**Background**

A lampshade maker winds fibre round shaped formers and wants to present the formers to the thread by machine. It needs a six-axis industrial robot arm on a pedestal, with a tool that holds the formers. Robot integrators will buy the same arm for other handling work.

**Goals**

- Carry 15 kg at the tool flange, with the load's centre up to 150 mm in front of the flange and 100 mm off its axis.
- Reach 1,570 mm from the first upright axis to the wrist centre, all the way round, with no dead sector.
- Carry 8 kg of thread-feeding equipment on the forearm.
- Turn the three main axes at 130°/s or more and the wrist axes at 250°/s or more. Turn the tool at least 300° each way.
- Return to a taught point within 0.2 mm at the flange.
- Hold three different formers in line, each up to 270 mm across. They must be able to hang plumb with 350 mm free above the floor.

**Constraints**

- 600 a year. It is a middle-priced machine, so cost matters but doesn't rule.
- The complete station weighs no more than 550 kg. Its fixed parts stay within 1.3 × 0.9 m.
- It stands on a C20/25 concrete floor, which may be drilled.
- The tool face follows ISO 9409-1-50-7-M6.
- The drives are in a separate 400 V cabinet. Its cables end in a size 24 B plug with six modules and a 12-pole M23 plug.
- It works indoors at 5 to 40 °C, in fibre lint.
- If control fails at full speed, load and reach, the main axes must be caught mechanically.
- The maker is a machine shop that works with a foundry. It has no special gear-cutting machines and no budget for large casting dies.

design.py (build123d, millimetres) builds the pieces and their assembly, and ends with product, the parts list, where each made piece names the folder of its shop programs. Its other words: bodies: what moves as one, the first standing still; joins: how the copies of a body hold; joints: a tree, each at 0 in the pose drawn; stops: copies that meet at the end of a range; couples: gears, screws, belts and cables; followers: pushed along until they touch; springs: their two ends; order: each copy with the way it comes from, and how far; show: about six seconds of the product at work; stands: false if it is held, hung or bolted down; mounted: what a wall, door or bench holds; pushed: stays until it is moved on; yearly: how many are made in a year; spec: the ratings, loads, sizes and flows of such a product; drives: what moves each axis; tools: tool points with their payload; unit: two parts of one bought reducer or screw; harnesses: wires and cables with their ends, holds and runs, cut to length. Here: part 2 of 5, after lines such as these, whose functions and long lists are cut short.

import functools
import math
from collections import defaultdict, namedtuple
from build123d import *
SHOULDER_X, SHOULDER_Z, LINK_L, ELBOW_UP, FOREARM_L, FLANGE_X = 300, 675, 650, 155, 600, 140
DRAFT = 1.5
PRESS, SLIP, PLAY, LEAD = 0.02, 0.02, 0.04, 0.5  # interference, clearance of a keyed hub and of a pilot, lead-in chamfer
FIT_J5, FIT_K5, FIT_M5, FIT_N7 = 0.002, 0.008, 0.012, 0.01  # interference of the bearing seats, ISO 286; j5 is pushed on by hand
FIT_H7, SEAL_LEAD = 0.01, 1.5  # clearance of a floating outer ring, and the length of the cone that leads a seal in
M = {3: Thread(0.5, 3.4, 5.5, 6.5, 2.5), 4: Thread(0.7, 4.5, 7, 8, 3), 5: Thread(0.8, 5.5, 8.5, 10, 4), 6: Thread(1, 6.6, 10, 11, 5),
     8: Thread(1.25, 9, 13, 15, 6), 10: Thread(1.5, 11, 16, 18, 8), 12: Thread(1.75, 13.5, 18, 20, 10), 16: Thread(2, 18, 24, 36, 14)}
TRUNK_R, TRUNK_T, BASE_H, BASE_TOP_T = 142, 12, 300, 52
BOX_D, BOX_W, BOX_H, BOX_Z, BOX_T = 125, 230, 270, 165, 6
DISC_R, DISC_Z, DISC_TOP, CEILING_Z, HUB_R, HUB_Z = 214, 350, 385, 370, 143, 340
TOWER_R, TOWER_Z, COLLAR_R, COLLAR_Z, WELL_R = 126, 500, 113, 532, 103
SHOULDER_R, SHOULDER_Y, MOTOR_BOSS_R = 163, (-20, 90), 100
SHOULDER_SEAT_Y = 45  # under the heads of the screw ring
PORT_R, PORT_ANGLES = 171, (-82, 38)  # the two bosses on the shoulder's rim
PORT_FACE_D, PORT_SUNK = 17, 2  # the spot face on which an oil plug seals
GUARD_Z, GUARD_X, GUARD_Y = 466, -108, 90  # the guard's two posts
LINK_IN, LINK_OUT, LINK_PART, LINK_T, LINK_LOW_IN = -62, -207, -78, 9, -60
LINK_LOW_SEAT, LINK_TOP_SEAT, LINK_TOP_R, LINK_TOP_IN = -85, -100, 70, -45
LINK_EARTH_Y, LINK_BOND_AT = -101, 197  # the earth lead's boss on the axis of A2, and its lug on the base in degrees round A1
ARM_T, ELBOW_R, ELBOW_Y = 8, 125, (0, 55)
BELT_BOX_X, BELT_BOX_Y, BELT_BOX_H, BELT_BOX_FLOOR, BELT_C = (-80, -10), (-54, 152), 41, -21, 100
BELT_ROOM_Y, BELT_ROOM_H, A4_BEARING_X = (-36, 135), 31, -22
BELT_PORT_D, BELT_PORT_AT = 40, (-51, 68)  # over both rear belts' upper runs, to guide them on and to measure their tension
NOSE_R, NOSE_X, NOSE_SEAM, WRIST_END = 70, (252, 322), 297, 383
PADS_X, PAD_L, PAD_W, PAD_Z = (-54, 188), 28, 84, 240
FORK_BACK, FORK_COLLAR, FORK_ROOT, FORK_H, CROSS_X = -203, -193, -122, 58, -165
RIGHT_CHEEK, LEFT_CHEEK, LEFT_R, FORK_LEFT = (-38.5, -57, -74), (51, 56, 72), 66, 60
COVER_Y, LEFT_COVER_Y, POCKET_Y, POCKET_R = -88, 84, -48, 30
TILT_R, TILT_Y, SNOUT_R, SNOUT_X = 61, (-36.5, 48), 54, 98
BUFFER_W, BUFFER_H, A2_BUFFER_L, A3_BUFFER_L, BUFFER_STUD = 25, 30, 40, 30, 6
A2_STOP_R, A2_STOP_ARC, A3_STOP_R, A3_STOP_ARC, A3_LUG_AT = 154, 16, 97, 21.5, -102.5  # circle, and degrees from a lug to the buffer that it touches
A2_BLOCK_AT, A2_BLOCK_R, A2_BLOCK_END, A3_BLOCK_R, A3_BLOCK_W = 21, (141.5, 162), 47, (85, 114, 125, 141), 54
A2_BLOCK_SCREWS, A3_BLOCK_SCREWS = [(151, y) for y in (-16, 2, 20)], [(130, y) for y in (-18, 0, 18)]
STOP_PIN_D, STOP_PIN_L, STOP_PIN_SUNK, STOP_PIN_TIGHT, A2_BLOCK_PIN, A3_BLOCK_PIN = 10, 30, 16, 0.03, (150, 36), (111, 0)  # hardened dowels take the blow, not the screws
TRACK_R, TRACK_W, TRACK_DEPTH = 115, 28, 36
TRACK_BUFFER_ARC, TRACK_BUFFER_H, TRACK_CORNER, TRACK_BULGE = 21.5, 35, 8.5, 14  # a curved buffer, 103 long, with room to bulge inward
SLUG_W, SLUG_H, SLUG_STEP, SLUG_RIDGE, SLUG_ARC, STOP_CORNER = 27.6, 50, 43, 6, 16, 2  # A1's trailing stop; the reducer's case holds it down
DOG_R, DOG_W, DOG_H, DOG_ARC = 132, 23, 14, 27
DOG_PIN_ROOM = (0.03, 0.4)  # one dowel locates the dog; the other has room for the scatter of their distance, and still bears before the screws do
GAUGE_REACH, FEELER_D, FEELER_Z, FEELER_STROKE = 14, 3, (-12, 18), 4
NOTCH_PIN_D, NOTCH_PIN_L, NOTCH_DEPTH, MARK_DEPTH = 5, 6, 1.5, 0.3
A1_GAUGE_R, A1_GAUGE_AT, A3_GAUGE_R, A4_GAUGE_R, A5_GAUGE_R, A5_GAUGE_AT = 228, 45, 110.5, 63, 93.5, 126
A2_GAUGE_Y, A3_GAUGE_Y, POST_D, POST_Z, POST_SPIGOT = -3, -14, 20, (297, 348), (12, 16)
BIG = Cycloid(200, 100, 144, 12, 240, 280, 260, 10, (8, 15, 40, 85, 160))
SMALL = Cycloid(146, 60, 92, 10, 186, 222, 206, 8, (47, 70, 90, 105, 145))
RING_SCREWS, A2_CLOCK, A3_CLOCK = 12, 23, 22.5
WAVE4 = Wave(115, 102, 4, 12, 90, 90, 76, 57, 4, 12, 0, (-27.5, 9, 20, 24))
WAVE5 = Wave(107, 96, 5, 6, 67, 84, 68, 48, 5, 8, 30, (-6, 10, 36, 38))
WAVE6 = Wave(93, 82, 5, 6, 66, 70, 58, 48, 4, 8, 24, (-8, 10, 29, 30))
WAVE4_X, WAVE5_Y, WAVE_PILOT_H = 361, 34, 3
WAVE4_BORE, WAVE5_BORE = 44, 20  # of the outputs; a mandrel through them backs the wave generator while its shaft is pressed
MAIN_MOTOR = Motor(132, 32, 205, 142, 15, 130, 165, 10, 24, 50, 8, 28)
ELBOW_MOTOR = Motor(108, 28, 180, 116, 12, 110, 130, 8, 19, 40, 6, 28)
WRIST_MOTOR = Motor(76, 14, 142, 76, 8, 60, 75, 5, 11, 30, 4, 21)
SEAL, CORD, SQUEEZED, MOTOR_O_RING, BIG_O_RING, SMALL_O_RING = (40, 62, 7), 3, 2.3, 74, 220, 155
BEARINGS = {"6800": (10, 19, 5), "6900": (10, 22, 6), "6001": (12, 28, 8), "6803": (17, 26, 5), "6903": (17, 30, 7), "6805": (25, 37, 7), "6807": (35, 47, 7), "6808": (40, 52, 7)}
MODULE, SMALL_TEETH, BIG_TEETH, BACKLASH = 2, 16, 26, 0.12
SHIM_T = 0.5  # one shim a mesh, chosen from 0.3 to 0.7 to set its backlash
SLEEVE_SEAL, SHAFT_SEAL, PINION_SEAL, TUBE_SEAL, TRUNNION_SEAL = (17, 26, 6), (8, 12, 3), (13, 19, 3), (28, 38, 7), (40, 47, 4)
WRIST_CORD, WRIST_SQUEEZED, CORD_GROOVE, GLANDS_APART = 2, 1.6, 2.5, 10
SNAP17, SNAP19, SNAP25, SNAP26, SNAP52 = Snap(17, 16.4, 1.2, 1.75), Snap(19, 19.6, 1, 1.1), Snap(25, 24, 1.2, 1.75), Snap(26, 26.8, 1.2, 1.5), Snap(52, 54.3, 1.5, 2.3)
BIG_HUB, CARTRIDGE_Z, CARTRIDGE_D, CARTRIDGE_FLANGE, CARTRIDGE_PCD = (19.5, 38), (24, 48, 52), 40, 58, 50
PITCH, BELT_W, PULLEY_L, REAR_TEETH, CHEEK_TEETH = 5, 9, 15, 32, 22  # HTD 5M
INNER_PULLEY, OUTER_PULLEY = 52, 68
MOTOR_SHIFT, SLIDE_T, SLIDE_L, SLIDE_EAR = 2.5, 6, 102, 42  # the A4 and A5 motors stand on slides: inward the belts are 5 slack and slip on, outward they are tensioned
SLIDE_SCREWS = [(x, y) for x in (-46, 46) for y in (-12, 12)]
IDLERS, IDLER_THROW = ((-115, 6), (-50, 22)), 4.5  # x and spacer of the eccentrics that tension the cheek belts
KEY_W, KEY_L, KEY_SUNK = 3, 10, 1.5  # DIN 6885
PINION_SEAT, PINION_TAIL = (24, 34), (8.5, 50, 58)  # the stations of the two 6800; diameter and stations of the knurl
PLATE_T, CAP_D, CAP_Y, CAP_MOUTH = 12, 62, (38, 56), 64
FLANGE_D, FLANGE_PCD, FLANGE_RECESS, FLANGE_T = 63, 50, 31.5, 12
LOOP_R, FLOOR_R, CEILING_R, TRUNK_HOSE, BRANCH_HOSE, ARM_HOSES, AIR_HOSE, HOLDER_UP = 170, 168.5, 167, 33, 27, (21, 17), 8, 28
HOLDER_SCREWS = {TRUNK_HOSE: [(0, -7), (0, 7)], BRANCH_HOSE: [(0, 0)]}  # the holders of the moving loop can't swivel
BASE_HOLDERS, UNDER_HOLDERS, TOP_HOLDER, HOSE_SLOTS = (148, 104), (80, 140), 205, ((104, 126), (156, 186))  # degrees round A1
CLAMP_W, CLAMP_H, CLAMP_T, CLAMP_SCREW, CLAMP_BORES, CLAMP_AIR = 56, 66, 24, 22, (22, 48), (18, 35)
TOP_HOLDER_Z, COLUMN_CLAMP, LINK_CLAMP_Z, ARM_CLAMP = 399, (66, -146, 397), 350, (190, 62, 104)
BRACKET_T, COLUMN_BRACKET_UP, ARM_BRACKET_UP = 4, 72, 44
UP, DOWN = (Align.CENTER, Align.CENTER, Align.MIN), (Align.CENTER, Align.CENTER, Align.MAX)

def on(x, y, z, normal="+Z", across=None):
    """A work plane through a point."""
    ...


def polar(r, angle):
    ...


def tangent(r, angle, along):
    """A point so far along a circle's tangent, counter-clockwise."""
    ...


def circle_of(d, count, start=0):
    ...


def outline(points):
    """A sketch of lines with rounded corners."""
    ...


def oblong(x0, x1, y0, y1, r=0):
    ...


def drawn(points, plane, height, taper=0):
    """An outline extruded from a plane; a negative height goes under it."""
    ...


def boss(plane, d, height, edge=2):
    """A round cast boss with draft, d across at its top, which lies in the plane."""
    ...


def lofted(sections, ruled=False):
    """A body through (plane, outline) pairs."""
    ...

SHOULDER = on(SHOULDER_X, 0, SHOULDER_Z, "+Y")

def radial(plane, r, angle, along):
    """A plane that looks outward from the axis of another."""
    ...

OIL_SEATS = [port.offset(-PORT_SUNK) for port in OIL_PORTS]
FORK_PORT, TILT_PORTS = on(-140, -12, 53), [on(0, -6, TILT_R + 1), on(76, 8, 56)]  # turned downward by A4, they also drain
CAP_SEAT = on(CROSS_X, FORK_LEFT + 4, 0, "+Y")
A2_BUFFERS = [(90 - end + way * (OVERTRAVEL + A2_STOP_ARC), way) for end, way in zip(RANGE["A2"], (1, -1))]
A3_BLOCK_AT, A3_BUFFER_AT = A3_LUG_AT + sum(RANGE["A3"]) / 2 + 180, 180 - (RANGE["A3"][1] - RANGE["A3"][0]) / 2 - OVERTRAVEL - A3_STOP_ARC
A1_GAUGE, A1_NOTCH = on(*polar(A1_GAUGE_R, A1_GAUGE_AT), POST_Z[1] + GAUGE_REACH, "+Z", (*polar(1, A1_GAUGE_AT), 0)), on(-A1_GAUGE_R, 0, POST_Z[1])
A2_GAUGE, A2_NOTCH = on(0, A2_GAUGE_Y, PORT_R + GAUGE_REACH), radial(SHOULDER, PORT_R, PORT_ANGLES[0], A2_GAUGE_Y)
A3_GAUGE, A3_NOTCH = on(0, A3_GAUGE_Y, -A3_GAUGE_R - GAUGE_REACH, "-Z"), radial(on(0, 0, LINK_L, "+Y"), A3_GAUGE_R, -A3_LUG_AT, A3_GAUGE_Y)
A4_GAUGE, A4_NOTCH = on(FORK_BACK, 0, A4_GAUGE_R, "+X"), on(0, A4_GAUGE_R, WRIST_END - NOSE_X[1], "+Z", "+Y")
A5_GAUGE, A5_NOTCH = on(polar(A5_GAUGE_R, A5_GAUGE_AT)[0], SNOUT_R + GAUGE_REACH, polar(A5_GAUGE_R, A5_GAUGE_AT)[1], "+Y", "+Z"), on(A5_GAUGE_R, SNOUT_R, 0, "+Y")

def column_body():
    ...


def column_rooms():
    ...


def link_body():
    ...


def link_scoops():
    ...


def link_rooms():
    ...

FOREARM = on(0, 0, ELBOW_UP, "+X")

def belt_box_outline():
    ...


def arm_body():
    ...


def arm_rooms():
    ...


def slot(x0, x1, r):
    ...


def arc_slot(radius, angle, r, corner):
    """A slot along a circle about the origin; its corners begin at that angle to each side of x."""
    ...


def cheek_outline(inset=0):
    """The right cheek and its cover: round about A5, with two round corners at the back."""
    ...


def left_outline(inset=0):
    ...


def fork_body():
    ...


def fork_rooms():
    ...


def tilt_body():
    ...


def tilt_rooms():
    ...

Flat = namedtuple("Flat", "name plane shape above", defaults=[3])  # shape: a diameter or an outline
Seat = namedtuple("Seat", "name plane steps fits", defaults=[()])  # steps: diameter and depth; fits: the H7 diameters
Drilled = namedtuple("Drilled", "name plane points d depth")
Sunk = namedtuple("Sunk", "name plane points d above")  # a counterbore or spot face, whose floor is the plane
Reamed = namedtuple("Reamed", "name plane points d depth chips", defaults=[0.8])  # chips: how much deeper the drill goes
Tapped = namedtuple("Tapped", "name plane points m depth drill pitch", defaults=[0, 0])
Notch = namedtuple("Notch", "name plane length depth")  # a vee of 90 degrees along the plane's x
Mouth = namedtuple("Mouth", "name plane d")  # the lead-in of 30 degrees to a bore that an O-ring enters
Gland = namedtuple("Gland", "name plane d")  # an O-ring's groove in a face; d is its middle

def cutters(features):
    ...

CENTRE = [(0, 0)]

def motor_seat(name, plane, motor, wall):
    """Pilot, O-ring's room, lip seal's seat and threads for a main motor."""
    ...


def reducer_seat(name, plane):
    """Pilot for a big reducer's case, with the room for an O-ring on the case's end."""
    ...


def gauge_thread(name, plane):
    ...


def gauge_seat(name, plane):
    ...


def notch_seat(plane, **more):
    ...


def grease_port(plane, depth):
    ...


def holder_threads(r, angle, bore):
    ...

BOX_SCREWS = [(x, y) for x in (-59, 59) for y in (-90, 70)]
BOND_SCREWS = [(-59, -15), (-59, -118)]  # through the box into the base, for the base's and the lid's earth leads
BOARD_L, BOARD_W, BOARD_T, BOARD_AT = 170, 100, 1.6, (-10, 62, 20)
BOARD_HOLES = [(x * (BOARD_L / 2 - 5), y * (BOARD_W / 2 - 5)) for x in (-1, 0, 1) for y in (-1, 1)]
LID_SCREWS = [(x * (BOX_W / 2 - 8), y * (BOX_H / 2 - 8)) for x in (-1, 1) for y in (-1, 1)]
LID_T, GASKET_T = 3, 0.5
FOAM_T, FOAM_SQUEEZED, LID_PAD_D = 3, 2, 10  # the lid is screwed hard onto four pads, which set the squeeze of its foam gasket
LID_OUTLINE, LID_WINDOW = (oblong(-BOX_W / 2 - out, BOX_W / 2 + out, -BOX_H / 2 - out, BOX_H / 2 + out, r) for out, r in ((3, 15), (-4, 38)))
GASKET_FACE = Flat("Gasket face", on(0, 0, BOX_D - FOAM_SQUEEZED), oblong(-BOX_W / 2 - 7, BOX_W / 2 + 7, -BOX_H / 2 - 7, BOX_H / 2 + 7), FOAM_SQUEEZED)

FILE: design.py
PANEL = on(BOX_W / 2 + 4, 0, 70, "+X")
POWER_AT, POWER_CUT, DATA_AT, PROBE_AT, EARTH_AT = -45, (110, 36), 62, 102, (-70, -45, 16)
MODULE_PITCH = 17
POWER_SCREWS = [(POWER_AT + u, v) for u in (-65, 65) for v in (-16, 16)]  # heavy-duty housing, size 24 B
BOX_CUTS = [
    Flat("Back", on(0, 0, 0, "-Z"), oblong(-BOX_W / 2 - 3, BOX_W / 2 + 7, -BOX_H / 2 - 3, BOX_H / 2 + 3)),
    Drilled("Screw holes", on(0, 0, 0, "-Z"), [(x, -y) for x, y in BOX_SCREWS + BOND_SCREWS], M[6].clear, BOX_T),
    Flat("Rim", on(0, 0, BOX_D), GASKET_FACE.shape),
    Tapped("Lid threads", on(0, 0, BOX_D), LID_SCREWS, 5, 11),
    Tapped("Board threads", on(*BOARD_AT), BOARD_HOLES, 3, 8),
    Tapped("Earth thread", on(*EARTH_AT), CENTRE, 6, 9),
    Flat("Socket panel", PANEL, oblong(-124, 124, -72, 57)),
    Flat("Power socket opening", PANEL.offset(-10), oblong(POWER_AT - POWER_CUT[0] / 2, POWER_AT + POWER_CUT[0] / 2, -POWER_CUT[1] / 2, POWER_CUT[1] / 2, 4.5), 13),
    Tapped("Power socket threads", PANEL, POWER_SCREWS, 4, 11),
    Tapped("Data socket thread", PANEL, [(DATA_AT, 0)], 20, 12, 15, 1.5),
    Tapped("Probe socket thread", PANEL, [(PROBE_AT, 0)], 16, 12, 15, 1.5)]


# The cables enter through a split plate on the box's back, each in a grommet of its own
ENTRY_Y, ENTRY_W, ENTRY_H, ENTRY_T, ENTRY_PITCH = -68, 86, 66, 12, 14
CABLE_WAY = oblong(-30, 30, ENTRY_Y - 23, ENTRY_Y + 23, 8)
ENTRY_SCREWS = [(x, ENTRY_Y + y) for x in (-37, 37) for y in (-27, 27)]
POWER_D, SIGNAL_D, EARTH_D = {1: 8.8, 2: 8.8, 3: 8.1, 4: 8.1, 5: 8.1, 6: 8.1}, 6.4, 4.8
ENTRIES = {f"{name}{k} in": (side * ENTRY_PITCH * (0.5 + k % 2), ENTRY_Y + ENTRY_PITCH * ((k - 1) // 2 - 1), d) for k in POWER_D for name, side, d in (("module", 1, POWER_D[k]), ("channel", -1, SIGNAL_D))}
BOX_CUTS.append(Drilled("Entry screw holes", on(0, 0, 0, "-Z"), [(x, -y) for x, y in ENTRY_SCREWS], M[4].clear, BOX_T))


@functools.cache
def box_body():
    w, h = BOX_W / 2, BOX_H / 2
    with BuildPart() as box:
        add(drawn(oblong(-w, w, -h, h, 12), Plane.XY, BOX_D, -DRAFT))
        add(lofted([(on(0, 0, z), oblong(w - 5, w + 4, -half, half, 2)) for z, half in ((0, 118), (BOX_D, 121))]))
    return box.part


@functools.cache
def box_room():
    w, h = BOX_W / 2 - BOX_T, BOX_H / 2 - BOX_T
    with BuildPart() as box:
        add(drawn(oblong(-w, w, -h, h, 6), on(0, 0, BOX_T), BOX_D - BOX_T + 2.5, -DRAFT))
        for x, y in LID_SCREWS:
            u, v = math.copysign(1, x), math.copysign(1, y)
            add(lofted([(on(0, 0, z), oblong(*sorted((x - u * a, x + u * b)), *sorted((y - v * a, y + v * b)), 6)) for z, a, b in ((3, 11, 10), (BOX_D + 3, 7, 10))]), mode=Mode.SUBTRACT)
        add([boss(on(BOARD_AT[0] + x, BOARD_AT[1] + y, BOARD_AT[2]), 8, BOARD_AT[2] - 3, 0.5) for x, y in BOARD_HOLES], mode=Mode.SUBTRACT)
        add(boss(on(*EARTH_AT), 18, EARTH_AT[2] - 3, 1), mode=Mode.SUBTRACT)
        add(drawn(CABLE_WAY, on(0, 0, -2.5), BOX_T + 3, -3))
    return box.part


def make_connector_box():
    with BuildPart() as box:
        add(box_body())
        add(box_room(), mode=Mode.SUBTRACT)
        with BuildSketch(GASKET_FACE.plane):
            add(outline(GASKET_FACE.shape))
            with Locations(*LID_SCREWS):
                Circle(LID_PAD_D / 2, mode=Mode.SUBTRACT)
        extrude(amount=GASKET_FACE.above, mode=Mode.SUBTRACT)
        add(cutters(BOX_CUTS), mode=Mode.SUBTRACT)
    return box.part


def make_box_lid():
    with BuildPart() as lid:
        with BuildSketch():
            add(outline(LID_OUTLINE))
            with Locations(*LID_SCREWS):
                Circle(M[5].clear / 2, mode=Mode.SUBTRACT)
        extrude(amount=LID_T)
    return lid.part


def make_lid_gasket():  # soft closed-cell CR sponge, at its free thickness
    with BuildPart() as gasket:
        with BuildSketch():
            add(outline(LID_OUTLINE))
            add(outline(LID_WINDOW), mode=Mode.SUBTRACT)
            with Locations(*LID_SCREWS):
                Circle(LID_PAD_D / 2, mode=Mode.SUBTRACT)
        extrude(amount=FOAM_T)
    return gasket.part


# Column

A1_REDUCER = on(0, 0, BASE_H)
A2_REDUCER = Plane(SHOULDER.offset(LINK_LOW_IN).location * Rot(0, 0, A2_CLOCK))
A1_SEAT, A2_SEAT = on(0, 0, HUB_Z, "-Z"), on(SHOULDER_X, SHOULDER_Y[0], SHOULDER_Z, "-Y")
A1_MOTOR, A2_MOTOR = A1_REDUCER.offset(BIG.z[4]), SHOULDER.offset(LINK_LOW_IN + BIG.z[4])
COLUMN_BRACKET_HOLES = [(-23, -28), (23, -28)]
COLUMN_CUTS = [
    Flat("A1 reducer face", A1_SEAT, BIG.flange + 10),
    reducer_seat("A1 reducer", A1_SEAT),
    Tapped("A1 reducer threads", A1_SEAT, circle_of(BIG.pcd, RING_SCREWS), BIG.m, 20),
    Tapped("Holder threads", on(0, 0, CEILING_Z, "-Z"), [p for angle, bore in zip(UNDER_HOLDERS, HOLDER_SCREWS) for p in holder_threads(CEILING_R, -angle, bore)], 5, 10),
    Flat("A1 motor face", A1_MOTOR, 2 * WELL_R - 4),
    *motor_seat("A1 motor", A1_MOTOR, MAIN_MOTOR, 26),
    Tapped("Guard threads", on(GUARD_X, 0, GUARD_Z), [(0, -GUARD_Y), (0, GUARD_Y)], 6, 14),
    Tapped("Top holder thread", on(*polar(LOOP_R, TOP_HOLDER), TOP_HOLDER_Z), CENTRE, 5, 10),
    Tapped("Bracket threads", on(*COLUMN_CLAMP), COLUMN_BRACKET_HOLES, 6, 12),
    *gauge_seat("A1 gauge", A1_GAUGE),
    Flat("A2 reducer face", A2_SEAT, 2 * SHOULDER_R + 8),
    reducer_seat("A2 reducer", A2_SEAT),
    Drilled("A2 reducer holes", A2_SEAT, circle_of(BIG.pcd, RING_SCREWS, -A2_CLOCK), M[BIG.m].clear, SHOULDER_SEAT_Y - SHOULDER_Y[0] + 1),
    Tapped("Stop block threads", A2_SEAT, [tangent(r, angle + way * A2_BLOCK_AT, way * y) for angle, way in A2_BUFFERS for r, y in A2_BLOCK_SCREWS], 10, 23),
    Reamed("Stop pin holes", A2_SEAT, [tangent(A2_BLOCK_PIN[0], angle + way * A2_BLOCK_AT, way * A2_BLOCK_PIN[1]) for angle, way in A2_BUFFERS], STOP_PIN_D - STOP_PIN_TIGHT, STOP_PIN_SUNK + 0.5),
    notch_seat(A2_NOTCH, chips=0),
    Flat("A2 motor face", A2_MOTOR, 206),
    *motor_seat("A2 motor", A2_MOTOR, MAIN_MOTOR, 26),
    Sunk("A2 screw faces", SHOULDER.offset(SHOULDER_SEAT_Y), circle_of(BIG.pcd, RING_SCREWS, A2_CLOCK), 22, 3),
    *[Sunk("Oil port face", seat, CENTRE, PORT_FACE_D, PORT_SUNK + 1) for seat in OIL_SEATS],
    *[Tapped("Oil port", seat, CENTRE, 10, 11, depth, 1) for seat, depth in zip(OIL_SEATS, (76, 76, 48, 48))]]


def make_column():
    with BuildPart() as column:
        add(column_body())
        add(column_rooms(), mode=Mode.SUBTRACT)
        add(cutters(COLUMN_CUTS), mode=Mode.SUBTRACT)
    return column.part


def folded(flat, t, bends):
    """A blank, bent across x at (where the bend begins, angle); the inside radius is 1.5 t."""
    r, size = 1.5 * t, 2000
    with BuildPart() as piece:
        frame, start = Location(), -size / 2
        for x, angle in [*bends, (size / 2, 0)]:
            leg = flat & (Pos((start + x) / 2, 0) * Face.make_rect(x - start, size))
            add([frame * Solid.extrude(face, (0, 0, t)) for face in leg.faces()])
            if angle:
                edge = (flat & (Pos(x + 0.5, 0) * Face.make_rect(1, size))).bounding_box()
                z = t + r if angle > 0 else -r
                section = Plane.YZ.offset(x) * outline(oblong(edge.min.Y, edge.max.Y, 0, t))
                add(frame * Solid.revolve(section, abs(angle), Axis((x, 0, z), (0, -angle, 0))))
                start, frame = x + allowance(t, angle), frame * bent(t, x, angle)
    return piece.part


def bent(t, x, angle):
    """Where a blank's coordinates lie beyond a bend."""
    z = 2.5 * t if angle > 0 else -1.5 * t
    return Pos(x, 0, z) * Rot(0, -angle, 0) * Pos(-x - allowance(t, angle), 0, -z)


def allowance(t, angle):
    return math.radians(abs(angle)) * (1.5 + 0.43) * t


GUARD_T, GUARD_BENDS, GUARD_L, GUARD_W = 6, [(166, -38)], 365, 276
AIR_PLATE_AT = (225, 78)  # on the guard's blank
AIR_PLATE_T, AIR_PLATE_BENDS, AIR_PLATE_HOLES, AIR_BLOCK_AT = 4, [(16, 90)], [(0, -22), (0, 22)], 75
COLUMN_BRACKET_BENDS = [(-2.5 * BRACKET_T, 90)]
ARM_BRACKET_WEB = 2 * ARM_CLAMP[1] - 3 * BRACKET_T
ARM_BRACKET_BENDS = [(0, 90), (allowance(BRACKET_T, 90) + ARM_BRACKET_WEB, 90)]


@functools.cache
def guard_blank():
    with BuildSketch() as blank:
        add(outline([(84, -GUARD_W / 2, 10), (GUARD_L, -GUARD_W / 2, 90), (GUARD_L, GUARD_W / 2, 90), (84, GUARD_W / 2, 10)]))
        Circle(TOWER_R + 4, mode=Mode.SUBTRACT)
        with Locations((-GUARD_X, -GUARD_Y), (-GUARD_X, GUARD_Y)):
            Circle(M[6].clear / 2, mode=Mode.SUBTRACT)
        with Locations(AIR_PLATE_AT), Locations(*AIR_PLATE_HOLES):
            Circle(M[6].clear / 2, mode=Mode.SUBTRACT)
    return blank.face()


def make_cable_guard():
    return folded(guard_blank(), GUARD_T, GUARD_BENDS)


@functools.cache
def air_plate_blank():
    with BuildSketch() as blank:
        add(outline(oblong(-12, 125, -36, 36, 5)))
        with Locations(*AIR_PLATE_HOLES, (AIR_BLOCK_AT - 20, 0), (AIR_BLOCK_AT + 20, 0)):
            Circle(M[6].clear / 2, mode=Mode.SUBTRACT)
    return blank.face()


def make_air_plate():
    return folded(air_plate_blank(), AIR_PLATE_T, AIR_PLATE_BENDS)


@functools.cache
def column_bracket_blank():
    middle = allowance(BRACKET_T, 90) - 5 * BRACKET_T + COLUMN_BRACKET_UP
    with BuildSketch() as blank:
        add(outline(oblong(-40, middle + 32, -32, 32, 6)))
        with Locations(*[(y, x) for x, y in COLUMN_BRACKET_HOLES], (middle - CLAMP_SCREW, 0), (middle + CLAMP_SCREW, 0)):
            Circle(M[6].clear / 2, mode=Mode.SUBTRACT)
    return blank.face()


def make_column_hose_bracket():
    return folded(column_bracket_blank(), BRACKET_T, COLUMN_BRACKET_BENDS)


@functools.cache
def arm_bracket_blank():
    middle, leg = allowance(BRACKET_T, 90) + ARM_BRACKET_WEB / 2, ARM_BRACKET_UP - 2.5 * BRACKET_T
    with BuildSketch() as blank:
        add(outline(oblong(-leg - 32, 2 * middle + leg + 32, -22, 22, 6)))
        with Locations((-leg, 0), (middle, 0), (2 * middle + leg, 0)), Locations((-CLAMP_SCREW, 0), (CLAMP_SCREW, 0)):
            Circle(M[6].clear / 2, mode=Mode.SUBTRACT)
    return blank.face()


def make_arm_hose_bracket():
    return folded(arm_bracket_blank(), BRACKET_T, ARM_BRACKET_BENDS)


# Link arm

LINK_LOW, LINK_TOP, LINK_EARTH = on(0, LINK_LOW_IN, 0, "+Y"), on(0, LINK_TOP_IN, LINK_L, "+Y"), on(0, LINK_EARTH_Y, 0, "-Y")
LINK_CUTS = [
    Flat("Shoulder face", LINK_LOW, 184),
    Seat("Shoulder pilot", LINK_LOW, [(BIG.pilot, 7)], (BIG.pilot,)),
    Drilled("Shoulder holes", LINK_LOW, circle_of(BIG.out_pcd, RING_SCREWS), M[BIG.out_m].clear, 27),
    Flat("Elbow face", LINK_TOP, 146),
    Flat("Gate", on(0, LINK_PART - 1, LINK_L + LINK_TOP_R - 1.5, "+Y", "+Z"), oblong(0, 24, -28, 28, 10.5), 38),
    Seat("Elbow pilot", LINK_TOP, [(SMALL.pilot, 7)], (SMALL.pilot,)),
    Drilled("Elbow holes", LINK_TOP, circle_of(SMALL.out_pcd, RING_SCREWS), M[SMALL.out_m].clear, 57),
    Flat("A2 gauge face", on(0, A2_GAUGE_Y - 9, PORT_R + GAUGE_REACH, "+Y", "+Z"), oblong(0, 24, -24, 24, 10.5), 20),
    gauge_thread("A2 gauge", A2_GAUGE),
    notch_seat(A3_NOTCH, chips=0),
    Sunk("Shoulder screw faces", on(0, LINK_LOW_SEAT, 0, "-Y"), circle_of(BIG.out_pcd, RING_SCREWS), 25, 3),
    Sunk("Elbow screw faces", on(0, LINK_TOP_SEAT, LINK_L, "-Y"), circle_of(SMALL.out_pcd, RING_SCREWS), 21, 3),
    Sunk("Earth face", LINK_EARTH, CENTRE, 25, 3),
    Tapped("Earth thread", LINK_EARTH, CENTRE, 6, 13),
    Drilled("Hose clamp holes", on(0, LINK_OUT, LINK_CLAMP_Z, "-Y"), [(-CLAMP_SCREW, 0), (CLAMP_SCREW, 0)], M[6].clear, LINK_T + 1)]


def make_link_arm():
    with BuildPart() as link:
        add(link_body())
        add(link_scoops(), mode=Mode.SUBTRACT)
        for room in link_rooms():
            add(room, mode=Mode.SUBTRACT)
        add(cutters(LINK_CUTS), mode=Mode.SUBTRACT)
    return link.part


# Arm housing

ELBOW = on(0, 0, 0, "+Y")
ARM_BACK, ARM_NOSE, A4_MOTOR = on(BELT_BOX_X[0], 0, ELBOW_UP, "-X"), FOREARM.offset(NOSE_X[1]), on(BELT_BOX_X[1], BELT_C, ELBOW_UP, "+X")
PLATE_SCREWS = [(y, z) for y in (-45, BELT_C + 43) for z in (-27, 27)] + [(42, z) for z in (-35.5, 35.5)]
PLATE_PINS = [(-45, 0), (BELT_C + 43, 0)]
PULLEY_WAY = WRIST_MOTOR.pilot + 1  # a motor's pulley passes it, and has room for the slide's travel
WRIST_PCD, WRIST_SCREW_X = 120, 282
WRIST_PIN = [polar(WRIST_PCD / 2, 45)]  # it clocks A4's notch
A3_SCREWS = circle_of(SMALL.pcd, RING_SCREWS, A3_CLOCK)
ARM_CUTS = [
    Seat("A3 reducer seat", ELBOW.offset(ELBOW_Y[1]), [(SMALL.flange + 3, 30), (SMALL.body + PLAY, 56)], (SMALL.body + PLAY,)),
    Seat("Pulley port", on(sum(BELT_BOX_X) / 2 - 5, BELT_BOX_Y[1], ELBOW_UP, "+Y"), [(32, BELT_BOX_Y[1] - BELT_ROOM_Y[1] + 1)]),
    Seat("Belt port", on(*BELT_PORT_AT, ELBOW_UP + BELT_BOX_H), [(BELT_PORT_D, BELT_BOX_H - BELT_ROOM_H + 1)]),
    Drilled("A3 reducer holes", on(0, 0, 0, "-Y"), A3_SCREWS, M[SMALL.m].clear, 29),
    Sunk("A3 screw faces", on(0, 9, 0, "-Y"), A3_SCREWS, 14, 9),
    Tapped("Stop block threads", on(0, 0, 0, "-Y"), [tangent(r, A3_BLOCK_AT, y) for r, y in A3_BLOCK_SCREWS], 10, 27.5, 30),
    Reamed("Stop pin hole", on(0, 0, 0, "-Y"), [polar(A3_BLOCK_PIN[0], A3_BLOCK_AT)], STOP_PIN_D - STOP_PIN_TIGHT, STOP_PIN_SUNK + 0.5),
    *gauge_seat("A3 gauge", A3_GAUGE),
    Flat("Wrist face", ARM_NOSE, 2 * NOSE_R + 6),
    Seat("Wrist pilot", ARM_NOSE, [(80, 5)], (80,)),
    Drilled("Wrist screw holes", ARM_NOSE, circle_of(WRIST_PCD, 4), M[8].clear, NOSE_X[1] - WRIST_SCREW_X + 1),
    Reamed("Wrist pin hole", ARM_NOSE, WRIST_PIN, 5.03, 10),
    *[Flat("Wrist screw pocket", radial(FOREARM, WRIST_PCD / 2 - 8.5, angle, 0), oblong(208, WRIST_SCREW_X, -12.5, 12.5, 4.2), 20) for angle in (0, 90, 180, 270)],
    Flat("Plate face", ARM_BACK, oblong(BELT_BOX_Y[0] - 3, BELT_BOX_Y[1] + 3, -BELT_BOX_H - 3, BELT_BOX_H + 3)),
    Tapped("Plate threads", ARM_BACK, PLATE_SCREWS, 5, 12),
    Reamed("Plate pin holes", ARM_BACK, PLATE_PINS, 5, 8),
    Flat("Belt room floor", on(BELT_BOX_FLOOR, 0, ELBOW_UP, "-X"), oblong(BELT_ROOM_Y[0] + 1, BELT_ROOM_Y[1] - 1, 1 - BELT_ROOM_H, BELT_ROOM_H - 1, 12)),
    Seat("A4 tube bearing seat", on(BELT_BOX_FLOOR, 0, ELBOW_UP, "-X"), [(47 + FIT_H7, 13)], (47 + FIT_H7,)),
    Seat("A4 pulley way", on(BELT_BOX_FLOOR - 3, BELT_C, ELBOW_UP, "-X"), [(PULLEY_WAY, 18)]),
    Flat("A4 motor face", A4_MOTOR, oblong(-40, 56, -44, 44)),
    Tapped("A4 slide threads", A4_MOTOR, SLIDE_SCREWS, 5, 13),
    *[Flat("Load pad", on(x, 0, PAD_Z), oblong(-17, 17, -45, 45)) for x in PADS_X],
    Tapped("Load pad threads", on(0, 0, PAD_Z), [(x, y) for x in PADS_X for y in (-31, 31)], 8, 18),
    Flat("Bracket pad", on(ARM_CLAMP[0], 0, ARM_CLAMP[2], "-Z"), oblong(-17, 17, -38, 38)),
    Tapped("Bracket threads", on(ARM_CLAMP[0], 0, ARM_CLAMP[2], "-Z"), [(0, -CLAMP_SCREW), (0, CLAMP_SCREW)], 6, 11)]


def make_arm_housing():
    with BuildPart() as arm:
        add(arm_body())
        add(arm_rooms(), mode=Mode.SUBTRACT)
        add(cutters(ARM_CUTS), mode=Mode.SUBTRACT)
    return arm.part


# Stops


def buffer_seat(r, angle, way, length):
    """The face of a stop block that carries the buffer at that angle; way is the side on which the block lies."""
    return on(*tangent(r, angle, way * length / 2), BUFFER_H / 2, (*polar(1, angle - 90 * way), 0), (*polar(1, angle), 0))


def on_seat(seat, x, corner=1):
    """The block's corner at that x."""
    return x, seat.origin.Y + (x - seat.origin.X) * seat.x_dir.Y / seat.x_dir.X, corner


def block_holes(seats, screws, pin):
    return [Drilled("Screw holes", on(0, 0, BUFFER_H), screws, M[10].clear, BUFFER_H), Reamed("Pin hole", on(0, 0, BUFFER_H), [pin], STOP_PIN_D + 0.03, BUFFER_H + 0.5),
            *[Tapped("Buffer thread", seat, CENTRE, 6, BUFFER_STUD + 2) for seat in seats]]


A2_BLOCK_SEATS, A3_BLOCK_SEATS = [buffer_seat(A2_STOP_R, -A2_BLOCK_AT, 1, A2_BUFFER_L)], [buffer_seat(A3_STOP_R, -way * A3_BUFFER_AT, way, A3_BUFFER_L) for way in (1, -1)]
Block = namedtuple("Block", "outline h cuts")
A2_BLOCK = Block([on_seat(A2_BLOCK_SEATS[0], A2_BLOCK_R[1]), (A2_BLOCK_R[1], A2_BLOCK_END, 8), (A2_BLOCK_R[0], A2_BLOCK_END, 8), on_seat(A2_BLOCK_SEATS[0], A2_BLOCK_R[0])],
                 BUFFER_H, block_holes(A2_BLOCK_SEATS, A2_BLOCK_SCREWS, A2_BLOCK_PIN))
A3_FLANKS = [[on_seat(seat, A3_BLOCK_R[0]), on_seat(seat, A3_BLOCK_R[1], 12), *[(x, -way * A3_BLOCK_W / 2, 6) for x in A3_BLOCK_R[2:]]][::way] for seat, way in zip(A3_BLOCK_SEATS, (1, -1))]
A3_BLOCK = Block(sum(A3_FLANKS, []), BUFFER_H, block_holes(A3_BLOCK_SEATS, A3_BLOCK_SCREWS, A3_BLOCK_PIN))
DOG_SCREWS, DOG_PINS = ([polar(BIG.pcd / 2, side * pitches * 360 / RING_SCREWS) for side in (-1, 1)] for pitches in (0.5, 0.75))
DOG = Block(arc_slot(DOG_R, DOG_ARC, DOG_W / 2, STOP_CORNER), DOG_H, [Drilled("Screw holes", on(0, 0, DOG_H), DOG_SCREWS, M[BIG.m].clear, DOG_H), Sunk("Screw faces", on(0, 0, DOG_H - BIG.m), DOG_SCREWS, 17, BIG.m),
                                                                      *[Reamed("Pin hole", on(0, 0, DOG_H), [pin], STOP_PIN_D + room, DOG_H + 0.5) for pin, room in zip(DOG_PINS, DOG_PIN_ROOM)]])
SLUG = Block(arc_slot(TRACK_R, SLUG_ARC, SLUG_W / 2, STOP_CORNER), SLUG_H, [Flat("Step", on(0, 0, SLUG_STEP), arc_slot(TRACK_R + SLUG_RIDGE - 12, SLUG_ARC + 2, 12, TRACK_CORNER), SLUG_H - SLUG_STEP)])


def block(size):
    with BuildPart() as piece:
        add(drawn(size.outline, Plane.XY, size.h))
        add(cutters(size.cuts), mode=Mode.SUBTRACT)
    return piece.part


def make_a2_stop_block():  # turned over, it serves at the other end
    return block(A2_BLOCK)


def make_a3_stop_block():
    return block(A3_BLOCK)


def make_stop_dog():
    return block(DOG)


def make_trailing_stop():  # the dog pushes it along its track, so that A1 can turn more than once round
    return block(SLUG)


# Turned pieces: the outside and the bore, each as (diameter, height) with the height rising

Round = namedtuple("Round", "outside bore holes", defaults=[(), ()])


def stepped(start, *steps, way=-1, lead=LEAD):
    """A contour of (diameter, up to) steps with a chamfer on each exposed corner; way 1 for a bore."""
    points, z = [], start
    for k, (d, end) in enumerate(steps):
        before, after = (steps[i][0] if 0 <= i < len(steps) else d + way * 10 for i in (k - 1, k + 1))
        points += [(d + 2 * way * lead, z), (d, z + lead)] if d and (before - d) * way > 3 * lead else [(d, z)]
        points += [(d, end - lead), (d + 2 * way * lead, end)] if d and (after - d) * way > 3 * lead else [(d, end)]
        z = end
    return points


def bored(start, *steps, lead=LEAD):
    return stepped(start, *steps, way=1, lead=lead)


Groove = namedtuple("Groove", "d floor z w")


def cord_groove(d, z):
    return Groove(d, round(d) - 2 * WRIST_SQUEEZED, z, CORD_GROOVE)

def snap_groove(ring, d, z, side):
    """The groove for a ring that lies on that side of the bearing's face at z."""
    w = round(ring.t + 0.1, 1)
    return Groove(d, ring.groove, z if side > 0 else z - w, w)


def eased(contour, d, z, length=SEAL_LEAD):
    """A contour whose chamfer at that diameter and height is a cone of 20 degrees, over which a seal's lip slides."""
    k = min(range(len(contour)), key=lambda i: (contour[i][0] != d, abs(contour[i][1] - z)))
    side, out = 1 if contour[k][1] < z else -1, list(contour)
    out[k], out[k + side] = (d, z - side * length), (d - round(2 * length * math.tan(math.radians(20)), 1), z)
    return out


def grooved(contour, g):
    return [p for p in contour if p[1] < g.z] + [(g.d, g.z), (g.floor, g.z), (g.floor, g.z + g.w), (g.d, g.z + g.w)] + [p for p in contour if p[1] > g.z]


def round_piece(shape):
    bore = shape.bore or [(0, shape.outside[0][1]), (0, shape.outside[-1][1])]
    with BuildPart() as piece:
        with BuildSketch(Plane.XZ):
            add(outline([(d / 2, z) for d, z in [*shape.outside, *reversed(bore)]]))
        revolve(axis=Axis.Z)
        if shape.holes:
            add(cutters(shape.holes), mode=Mode.SUBTRACT)
    return piece.part


def screw_holes(name, z, points, m, sunk, depth):
    """Clearance holes from the face at z, with their counterbores."""
    return [Drilled(name + " holes", on(0, 0, z), points, M[m].clear, depth), Sunk(name + " faces", on(0, 0, z - sunk), points, M[m].cbore, sunk)]


ELBOW_FLANGE_H = SMALL.z[4] - SMALL.z[2]
ELBOW_PORTS = [radial(Plane.XY, 84, angle, 27) for angle in (90, 270)]
ELBOW_FLANGE = Round([(220, 0), (222, 1), (222, 18), (218, 20), (168, 20), (168, ELBOW_FLANGE_H - 2), (164, ELBOW_FLANGE_H)],
                     bored(0, (SMALL.body, 15.5), (SMALL_O_RING + 2 * CORD, 15 + SQUEEZED), (120, 32), (46, ELBOW_FLANGE_H - 14), (SEAL[1], ELBOW_FLANGE_H - 3.5 - SQUEEZED),
                           (MOTOR_O_RING + 2 * CORD, ELBOW_FLANGE_H - 3.8), (ELBOW_MOTOR.pilot, ELBOW_FLANGE_H)),
                     [Tapped("Reducer threads", on(0, 0, 0, "-Z"), A3_SCREWS, SMALL.m, 23), Tapped("Motor threads", on(0, 0, ELBOW_FLANGE_H), circle_of(ELBOW_MOTOR.pcd, 4, 45), 8, 15.5),
                      *[f for port in ELBOW_PORTS for f in (Sunk("Oil port face", port.offset(-1), CENTRE, 13, 2), Tapped("Oil port", port.offset(-1), CENTRE, 8, 11, 25, 1))]])


def make_elbow_motor_flange():
    return round_piece(ELBOW_FLANGE)


PLATE_OUT = on(0, 0, PLATE_T)
PLATE_CUTS = [
    Seat("A6 motor pilot", PLATE_OUT, [(WRIST_MOTOR.pilot, 3), (47 + FIT_H7, PLATE_T + 0.5)], (WRIST_MOTOR.pilot, 47 + FIT_H7)),
    Seat("A5 pulley way", on(BELT_C, 0, PLATE_T), [(PULLEY_WAY, PLATE_T + 0.5)]),
    Tapped("Motor threads", PLATE_OUT, circle_of(WRIST_MOTOR.pcd, 4, 45) + [(x + BELT_C, y) for x, y in SLIDE_SCREWS], 5, PLATE_T + 2),
    *screw_holes("Screw", PLATE_T, PLATE_SCREWS, 5, 5.5, PLATE_T),
    Reamed("Pin holes", PLATE_OUT, PLATE_PINS, 5.03, PLATE_T + 1),
    Seat("A5 tube bearing seat", on(0, 0, 0, "-Z"), [(47 + FIT_H7, 7)], (47 + FIT_H7,))]


def make_motor_plate():
    with BuildPart() as plate:
        add(drawn(belt_box_outline(), Plane.XY, PLATE_T))
        add(cutters(PLATE_CUTS), mode=Mode.SUBTRACT)
    return plate.part


SLIDE_CUTS = [Seat("Motor pilot", on(0, 0, SLIDE_T), [(WRIST_MOTOR.pilot, SLIDE_T + 0.5)], (WRIST_MOTOR.pilot,)), Tapped("Motor threads", on(0, 0, SLIDE_T), circle_of(WRIST_MOTOR.pcd, 4, 45), 5, SLIDE_T + 2)]


def slide_blank():
    with BuildSketch() as blank:
        RectangleRounded(WRIST_MOTOR.flange, WRIST_MOTOR.flange, 12)
        RectangleRounded(SLIDE_L, SLIDE_EAR, 3)
        Circle(WRIST_MOTOR.pilot / 2 - 1, mode=Mode.SUBTRACT)
        with Locations(*[(x + math.copysign(MOTOR_SHIFT, x), y) for x, y in SLIDE_SCREWS]):
            SlotCenterToCenter(4 * MOTOR_SHIFT, M[5].clear, mode=Mode.SUBTRACT)
    return blank.face()


def make_motor_slide():
    with BuildPart() as slide:
        extrude(slide_blank(), SLIDE_T)
        add(cutters(SLIDE_CUTS), mode=Mode.SUBTRACT)
    return slide.part


# Wrist

HOUSING_SEAT, HOUSING_L = WAVE4_X - NOSE_X[1], WRIST_END - NOSE_X[1]
WRIST_HOUSING = Round(stepped(-4, (80 - PLAY, 0), (2 * NOSE_R, HOUSING_L), lead=1), bored(-4, (66, HOUSING_SEAT - 29), (WAVE4.spigot, HOUSING_SEAT), (WAVE4.flange + 2, HOUSING_L)),
                      [Tapped("Arm threads", on(0, 0, 0, "-Z"), circle_of(WRIST_PCD, 4), 8, 21), Reamed("Pin hole", on(0, 0, 0, "-Z"), [(x, -y) for x, y in WRIST_PIN], 5, 8),
                       Tapped("Reducer threads", on(0, 0, HOUSING_SEAT), circle_of(WAVE4.pcd, WAVE4.screws), 4, 9), notch_seat(A4_NOTCH)])
FORK_FLANGE_T, FORK_SCREW_R, FORK_POCKET_Z = 12, 60.5, 48
FORK_SCREWS, FORK_PIN = [polar(FORK_SCREW_R, angle + side) for side in (90, 270) for angle in (-25.5, -13.5, 13.5, 25.5)], [(0, -FORK_SCREW_R)]  # the pin clocks A4's gauge
TUBE_SEAL_Z, OUTPUT4_SCREWS = (-4, 3), circle_of(WAVE4.out_pcd, WAVE4.out_screws)
RETAINER_BORE, RETAINER_D, RETAINER_T = 34, 66, 2.5
OUTPUT4_GLANDS = [Gland("O-ring groove", on(0, 0, 0, "-Z"), WAVE4.out_pcd + side * GLANDS_APART) for side in (-1, 1)]  # the screw holes between them are open to the gear room
FORK_FLANGE = Round(stepped(TUBE_SEAL_Z[0] - 1, (WAVE4_BORE - PLAY, 0), (2 * NOSE_R - 2, FORK_FLANGE_T), (76 - PLAY, FORK_FLANGE_T + 3)),
                    bored(TUBE_SEAL_Z[0] - 1, (TUBE_SEAL[1], TUBE_SEAL_Z[1]), (RETAINER_BORE, FORK_FLANGE_T - 7), (37 - FIT_N7, FORK_FLANGE_T), (RETAINER_D + 1, FORK_FLANGE_T + 3)),
                    [Drilled("Output screw holes", on(0, 0, FORK_FLANGE_T), OUTPUT4_SCREWS, M[4].clear, FORK_FLANGE_T + 1), Tapped("Fork threads", on(0, 0, FORK_FLANGE_T), FORK_SCREWS, 6, FORK_FLANGE_T + 2),
                     Reamed("Pin hole", on(0, 0, FORK_FLANGE_T), FORK_PIN, 5, 8), gauge_thread("A4 gauge", on(0, A4_GAUGE_R, FORK_FLANGE_T)), *OUTPUT4_GLANDS])
CARTRIDGE_SCREWS = circle_of(CARTRIDGE_PCD, 4)
WAVE5_BACK = WAVE5_Y + WAVE5.z[0]
THRUST_Y = WAVE5_BACK - BEARINGS["6900"][2]
CARTRIDGE_GROOVE, CAP_GROOVE, THRUST_GROOVE = cord_groove(CARTRIDGE_D, 41), cord_groove(CAP_D - PLAY, 48), cord_groove(WAVE5.spigot - PLAY, WAVE5_BACK - 3.75)
CARTRIDGE = Round(grooved(eased(stepped(CARTRIDGE_Z[0], (CARTRIDGE_D, CARTRIDGE_Z[1]), (CARTRIDGE_FLANGE, CARTRIDGE_Z[2])), CARTRIDGE_D, CARTRIDGE_Z[0]), CARTRIDGE_GROOVE),
                  bored(CARTRIDGE_Z[0], (30 - FIT_N7, CARTRIDGE_Z[0] + 7), (SLEEVE_SEAL[1], CARTRIDGE_Z[2] - 7), (30 - FIT_N7, CARTRIDGE_Z[2]), lead=0.3),
                  [Drilled("Screw holes", on(0, 0, CARTRIDGE_Z[2]), CARTRIDGE_SCREWS, M[4].clear, 4)])
BEARING_CAP = Round(grooved(stepped(CAP_Y[0], (CAP_D - PLAY, CAP_Y[1])), CAP_GROOVE), bored(CAP_Y[0], (28 - FIT_N7, CAP_Y[0] + 8), (23, CAP_Y[0] + 10), (0, CAP_Y[1]), lead=0.3))
BEARING_PLATE = Round(grooved(stepped(THRUST_Y - 2, (36, WAVE5_BACK - 5), (WAVE5.spigot - PLAY, WAVE5_BACK), lead=0.3), THRUST_GROOVE),
                      bored(THRUST_Y - 2, (19, THRUST_Y), (22 - FIT_N7, WAVE5_BACK - WRIST_SQUEEZED), (WAVE5.pilot, WAVE5_BACK), lead=0.3))  # the same O-ring seals both ends of the A5 reducer
SNOUT_SCREWS = circle_of(WAVE6.pcd, WAVE6.screws, 30)
SNOUT_RING = Round([(107, 0.3), (108, 0.8), (108, 16), (104, 18), (88, 18), (84, 20), (84, 27), (80, 29)], bored(0.3, (WAVE6.flange + 0.5, WAVE6.z[1]), (WAVE6.body + 0.5, 29)),
                   [*screw_holes("Screw", 29, SNOUT_SCREWS, 5, 13, 20), Notch("Zero mark", on(0, 38, 29, "+Z", "+Y"), 7, MARK_DEPTH)])  # A6 is zeroed by this mark and the flange's
FLANGE_THREADS, FLANGE_PIN = circle_of(FLANGE_PCD, 8, 90)[1:], circle_of(FLANGE_PCD, 8, 90)[:1]
TOOL_FLANGE = Round(stepped(0, (FLANGE_D, FLANGE_T)), bored(0, (WAVE6.pilot, 3.5), (16, FLANGE_T - 6), (FLANGE_RECESS, FLANGE_T)),
                    [*screw_holes("Screw", FLANGE_T, circle_of(WAVE6.out_pcd, WAVE6.out_screws, 22.5), 4, 6, FLANGE_T), Tapped("Tool threads", on(0, 0, FLANGE_T), FLANGE_THREADS, 6, FLANGE_T + 2), Reamed("Pin hole", on(0, 0, FLANGE_T), FLANGE_PIN, 6, FLANGE_T + 1),
                     Notch("Zero mark", radial(Plane.XY, FLANGE_D / 2, 90, FLANGE_T / 2), FLANGE_T + 2, MARK_DEPTH)])


def make_wrist_housing():
    return round_piece(WRIST_HOUSING)


def make_fork_flange():
    return round_piece(FORK_FLANGE)


def retainer_blank():
    with BuildSketch() as blank:
        Circle(RETAINER_D / 2)
        Circle(RETAINER_BORE / 2, mode=Mode.SUBTRACT)
        with Locations(*OUTPUT4_SCREWS):
            Circle(M[4].clear / 2, mode=Mode.SUBTRACT)
    return blank.face()


def make_bearing_retainer():  # it shuts in the A5 tube's locating bearing, and is the washer of the A4 output's screws
    with BuildPart() as ring:
        extrude(retainer_blank(), RETAINER_T)
    return ring.part


def make_bearing_cartridge():
    return round_piece(CARTRIDGE)


def make_bearing_cap():
    return round_piece(BEARING_CAP)


def make_bearing_plate():  # its shoulder and the A5 reducer's back hold the tilt shaft's locating bearing
    return round_piece(BEARING_PLATE)


def make_snout_ring():
    return round_piece(SNOUT_RING)


def make_tool_flange():
    return round_piece(TOOL_FLANGE)


COVER_SCALLOPS = {**{(x, side * 51.5): side * 90 for side in (-1, 1) for x in (-139, -85, -30)}, (-191, -42): -145, (-191, 42): 145, **{polar(51.5, angle): angle for angle in (-60, 0, 60)}}  # each screw, and the way its recess opens
COVER_SCREWS = list(COVER_SCALLOPS)
LEFT_SCREWS = [polar(60.3, angle) for angle in (-120, -72, -24, 24, 72, 120)] + [(-88, -42), (-88, 42)]
LEFT_PINS = [(-66, -34), (-66, 40)]
FORK_REAR, FORK_RIGHT, FORK_FAR = on(FORK_BACK, 0, 0, "-X"), on(0, RIGHT_CHEEK[2], 0, "-Y"), on(0, LEFT_CHEEK[2], 0, "+Y")
CLIP_GROOVE = (67, 2.15)  # DIN 472
FORK_CUTS = [
    Flat("Rear face", FORK_REAR, 2 * NOSE_R + 4),
    Seat("Rear pilot", FORK_REAR, [(76, 3 + WRIST_SQUEEZED)], (76,)),
    Flat("Gauge slot", FORK_REAR.offset(FORK_BACK - FORK_COLLAR - 0.5), oblong(-8, 8, -A4_GAUGE_R - 15, 7.5 - A4_GAUGE_R, 6.5), FORK_COLLAR - FORK_BACK + 0.5),
    Drilled("Flange screw holes", FORK_REAR, FORK_SCREWS, M[6].clear, FORK_COLLAR - FORK_BACK),
    Reamed("Flange pin hole", FORK_REAR, [(x, -y) for x, y in FORK_PIN], 5.03, FORK_COLLAR - FORK_BACK + 1),
    *[Flat("Flange screw pocket", on(FORK_COLLAR, 0, side * FORK_POCKET_Z, normal), oblong(0, 32, -38, 38, 6.2), NOSE_R - FORK_POCKET_Z) for side, normal in ((1, "+Z"), (-1, "-Z"))],
    Flat("Right face", FORK_RIGHT, cheek_outline(-3)),
    Flat("Belt pocket", on(0, POCKET_Y, 0, "-Y"), slot(CROSS_X, 0, POCKET_R), POCKET_Y - RIGHT_CHEEK[2]),
    Tapped("Cover threads", FORK_RIGHT, COVER_SCREWS, 4, 10),
    Tapped("Cartridge threads", on(0, POCKET_Y, 0, "-Y"), CARTRIDGE_SCREWS, 4, 11.5),
    Tapped("Cross cartridge threads", on(CROSS_X, POCKET_Y, 0, "-Y"), CARTRIDGE_SCREWS, 4, 9, 10.2),  # blind, since the gear room's grease lies behind them
    Tapped("Idler threads", on(0, POCKET_Y, 0, "-Y"), [(x, IDLER_THROW) for x, _ in IDLERS], 5, 12),
    Flat("Left face", FORK_FAR, left_outline(-3)),
    Seat("A5 reducer opening", FORK_FAR, [(WAVE5.flange + 2, 23)]),
    Flat("Inner cheek", on(0, RIGHT_CHEEK[0], 0, "+Y"), 66),
    Seat("A5 cartridge seat", on(0, RIGHT_CHEEK[0], 0, "+Y"), [(CARTRIDGE_D + 0.02, 11)], (CARTRIDGE_D + 0.02,)),
    Flat("Cap face", CAP_SEAT, 71, 6),
    Seat("Cross shaft seats", CAP_SEAT, [(d, CAP_SEAT.origin.Y - y) for d, y in ((CAP_MOUTH, CAP_Y[1]), (CAP_D, CAP_Y[0]), (57, 14), (CARTRIDGE_D + 0.02, POCKET_Y - 1))], (CAP_D, CARTRIDGE_D + 0.02)),
    Mouth("Cap seat", on(CROSS_X, CAP_Y[1], 0, "+Y"), CAP_D),
    *[Mouth("Cartridge seat", on(x, POCKET_Y, 0, "-Y"), CARTRIDGE_D) for x in (CROSS_X, 0)],
    Tapped("Left cover threads", FORK_FAR, LEFT_SCREWS, 4, 11),
    Reamed("Left cover pin holes", FORK_FAR, LEFT_PINS, 5, 8),
    *gauge_seat("A5 gauge", A5_GAUGE),
    *grease_port(FORK_PORT, 24)]


def make_fork():
    with BuildPart() as fork:
        add(fork_body())
        add(fork_rooms(), mode=Mode.SUBTRACT)
        add(cutters(FORK_CUTS), mode=Mode.SUBTRACT)
        with Locations(on(CROSS_X, CAP_Y[1], 0, "+Y")):
            Cylinder(CLIP_GROOVE[0] / 2, CLIP_GROOVE[1], align=UP, mode=Mode.SUBTRACT)
    return fork.part


COVER_T, LEFT_COVER_T, COVER_EDGE = RIGHT_CHEEK[2] - GASKET_T - COVER_Y, LEFT_COVER_Y - LEFT_CHEEK[2], 5
BELT_COVER_CUTS = [*[Flat("Screw recess", on(*spot, COVER_T - 6, "+Z", (*polar(1, angle), 0)), slot(0, 10, 5), 6) for spot, angle in COVER_SCALLOPS.items()],
                   Drilled("Screw holes", on(0, 0, COVER_T - 6), COVER_SCREWS, M[4].clear, COVER_T - 6), Flat("Belt room", on(0, 0, COVER_T - 3.5, "-Z"), slot(CROSS_X, 0, POCKET_R), COVER_T - 3.5)]
LEFT_COVER_CUTS = [*screw_holes("Screw", LEFT_COVER_T, LEFT_SCREWS, 4, 5.5, LEFT_COVER_T), *screw_holes("Output screw", LEFT_COVER_T, circle_of(WAVE5.out_pcd, WAVE5.out_screws), 5, 5, LEFT_COVER_T),
                   Seat("Output pilot", on(0, 0, 0, "-Z"), [(WAVE5.pilot, WAVE_PILOT_H + WRIST_SQUEEZED)], (WAVE5.pilot,)), Reamed("Pin holes", on(0, 0, 0, "-Z"), [(x, -y) for x, y in LEFT_PINS], 5.03, LEFT_COVER_T + 1),
                   Flat("Rating plate recess", on(-92, 0, LEFT_COVER_T - 1.5), oblong(-11, 11, -28, 28, 4.5), 1.5)]


def cover(points, t, features):
    with BuildPart() as lid:
        add(drawn(points, Plane.XY, t))
        fillet(lid.faces().sort_by(Axis.Z)[-1].edges(), COVER_EDGE)
        add(cutters(features), mode=Mode.SUBTRACT)
    return lid.part


def make_belt_cover():
    return cover(cheek_outline(0.5), COVER_T, BELT_COVER_CUTS)


def make_left_cheek_cover():
    return cover(left_outline(0.5), LEFT_COVER_T, LEFT_COVER_CUTS)


def make_cheek_gasket():
    with BuildPart() as gasket:
        with BuildSketch():
            add(outline(cheek_outline(0.5)))
            add(outline(slot(CROSS_X, 0, POCKET_R)), mode=Mode.SUBTRACT)
            with Locations(*COVER_SCREWS):
                Circle(M[4].clear / 2, mode=Mode.SUBTRACT)
        extrude(amount=GASKET_T)
    return gasket.part


WAVE5_SCREWS = circle_of(WAVE5.pcd, WAVE5.screws, 30)
TILT_LEFT, TILT_RIGHT, SNOUT = on(0, TILT_Y[1], 0, "+Y"), on(0, TILT_Y[0], 0, "-Y"), on(SNOUT_X, 0, 0, "+X")
TRUNNION_Y = TILT_Y[0] + TRUNNION_SEAL[2] + 0.5  # the 6808's shoulder, behind the seal
TRUNNION_GROOVE = snap_groove(SNAP52, 52 - FIT_N7, TRUNNION_Y + BEARINGS["6808"][2], 1)
TILT_CUTS = [
    Flat("Left face", TILT_LEFT, 2 * TILT_R + 2),
    Seat("A5 seats", TILT_LEFT, [(WAVE5.flange + 1, TILT_Y[1] - WAVE5_Y), (WAVE5.spigot, TILT_Y[1] - WAVE5_BACK + 5.1), (52 - FIT_N7, TILT_Y[1] - TRUNNION_Y), (TRUNNION_SEAL[1], TILT_Y[1] - TILT_Y[0] + 1)],
         (WAVE5.spigot, 52 - FIT_N7)),
    Flat("Right face", TILT_RIGHT, 2 * TILT_R - 6),
    Seat("Seal seat", TILT_RIGHT, [TRUNNION_SEAL[1:]], (TRUNNION_SEAL[1],)),
    Tapped("A5 reducer threads", on(0, WAVE5_Y, 0, "+Y"), WAVE5_SCREWS, 5, 11.5),
    Flat("Snout face", SNOUT, 2 * SNOUT_R + 4),
    Seat("A6 seats", SNOUT, [(WAVE6.spigot, WRIST_SQUEEZED - WAVE6.z[0]), (CARTRIDGE_FLANGE + 2, SNOUT_X - CARTRIDGE_Z[1]), (CARTRIDGE_D + 0.02, 78)], (WAVE6.spigot, CARTRIDGE_D + 0.02)),
    Tapped("A6 reducer threads", SNOUT, SNOUT_SCREWS, 5, 10.5),
    Tapped("Cartridge threads", on(CARTRIDGE_Z[1], 0, 0, "+X"), CARTRIDGE_SCREWS, 4, 9.5),
    notch_seat(A5_NOTCH),
    *[f for port in TILT_PORTS for f in grease_port(port, 35)]]


def make_tilting_body():
    with BuildPart() as tilt:
        add(tilt_body())
        add(tilt_rooms(), mode=Mode.SUBTRACT)
        add(cutters(TILT_CUTS), mode=Mode.SUBTRACT)
        with Locations(on(0, TRUNNION_GROOVE.z, 0, "+Y")):
            Cylinder(TRUNNION_GROOVE.floor / 2, TRUNNION_GROOVE.w, align=UP, mode=Mode.SUBTRACT)
    return tilt.part


# The wrist's drive. All keyways look along +x.

Keyway = namedtuple("Keyway", "floor z0 z1 w", defaults=[KEY_W])


def keyway(d, middle):  # P9, so that the key sits tight
    return Keyway(d / 2 - KEY_SUNK, middle - KEY_L / 2, middle + KEY_L / 2, KEY_W - FIT_N7)


def keyed(body, keyways):
    with BuildPart() as shaft:
        add(body)
        for k in keyways:
            with BuildSketch(on(k.floor, 0, (k.z0 + k.z1) / 2, "+X", "+Z")):
                SlotOverall(k.z1 - k.z0, k.w)
            extrude(amount=10, mode=Mode.SUBTRACT)
    return shaft.part


def hub_key_top(bore):
    return bore / 2 + 1.8


def broached(body, bore, w=KEY_W):
    with BuildPart() as hub:
        add(body)
        Box(hub_key_top(bore), w, 200, align=(Align.MIN, Align.CENTER, Align.CENTER), mode=Mode.SUBTRACT)
    return hub.part


def on_cone(teeth, height, share=1.0):
    """Radius and station of a point that lies so high above a mitre gear's pitch cone, at that share of the cone's length."""
    r = MODULE * teeth / 2
    return share * (r + height / math.sqrt(2)), share * (r - height / math.sqrt(2))


def gap_flank(teeth):
    """Half width and height of a tooth gap on the back cone: the 20 degree involute of the equivalent spur gear."""
    pitch, angle = MODULE * teeth / math.sqrt(2), math.radians(20)
    flank = []
    for height in (-1.2, -0.65, -0.3, 0.1, 0.55, 1.1):
        r = pitch + height * MODULE
        roll = math.acos(min(pitch * math.cos(angle) / r, 1))
        half = (math.pi * MODULE / 2 + BACKLASH) / (2 * pitch) - math.tan(angle) + angle + math.tan(roll) - roll
        flank.append((r * math.sin(half), r * math.cos(half) - pitch))
    return flank


def toe_share(teeth, front):
    """Where the teeth begin, as a share of the cone's length; front is the station of the dished face."""
    return front / on_cone(teeth, -1.7 * MODULE)[1]


def bevel_blank(teeth, front, steps, bore=()):
    """The teeth take a third of the cone's length: 11.5 on the big gears and 7.3 on the small ones."""
    toe, heel, back, dish = (on_cone(teeth, height * MODULE, share) for height, share in ((1, toe_share(teeth, front)), (1, 1), (-1.7, 1), (-1.7, toe_share(teeth, front))))
    outside = [(2 * r, z) for r, z in (toe, heel, back)] + [(steps[0][0], back[1])] + stepped(back[1], *steps, lead=0.3)[2:]
    return Round(outside, [(2 * toe[0] - 0.6, toe[1]), (2 * dish[0] - 0.6, front), *(bore or [(0, front), (0, steps[-1][1])])])


def toothed(blank, teeth):
    flank = gap_flank(teeth)
    section = [(-w, h) for w, h in reversed(flank)] + flank
    gap = Solid.make_loft([Wire.make_polygon([(on_cone(teeth, h, s)[0], w * s, on_cone(teeth, h, s)[1]) for w, h in section]) for s in (0.55, 1.05)], True)
    with BuildPart() as gear:
        add(round_piece(blank))
        with PolarLocations(0, teeth):
            add(gap, mode=Mode.SUBTRACT)
    return gear.part


SMALL_FRONT = 12.5
SLEEVE_END = INNER_PULLEY + PULLEY_L
SLEEVE_STEPS = [(21, CARTRIDGE_Z[0] - SHIM_T), (17 + FIT_M5, SLEEVE_END)]


def sealed(blank, d, z):
    return blank._replace(outside=eased(blank.outside, d, z))


BEVEL_SLEEVE = sealed(bevel_blank(SMALL_TEETH, SMALL_FRONT, SLEEVE_STEPS, bored(SMALL_FRONT, (11.2, INNER_PULLEY), (12 - PRESS, SLEEVE_END), lead=0.3)), *SLEEVE_STEPS[1])
BEVEL_INPUT = sealed(bevel_blank(SMALL_TEETH, SMALL_FRONT, SLEEVE_STEPS), *SLEEVE_STEPS[1])._replace(holes=[Tapped("Generator thread", on(0, 0, SLEEVE_END), CENTRE, 5, 13)])
BEVEL_PINION = sealed(bevel_blank(SMALL_TEETH, SMALL_FRONT, [(PINION_SEAL[0], PINION_SEAT[0]), (10 + FIT_J5, PINION_TAIL[1]), (PINION_TAIL[0] + 4 * PRESS, PINION_TAIL[2])]), PINION_SEAL[0], PINION_SEAT[0])
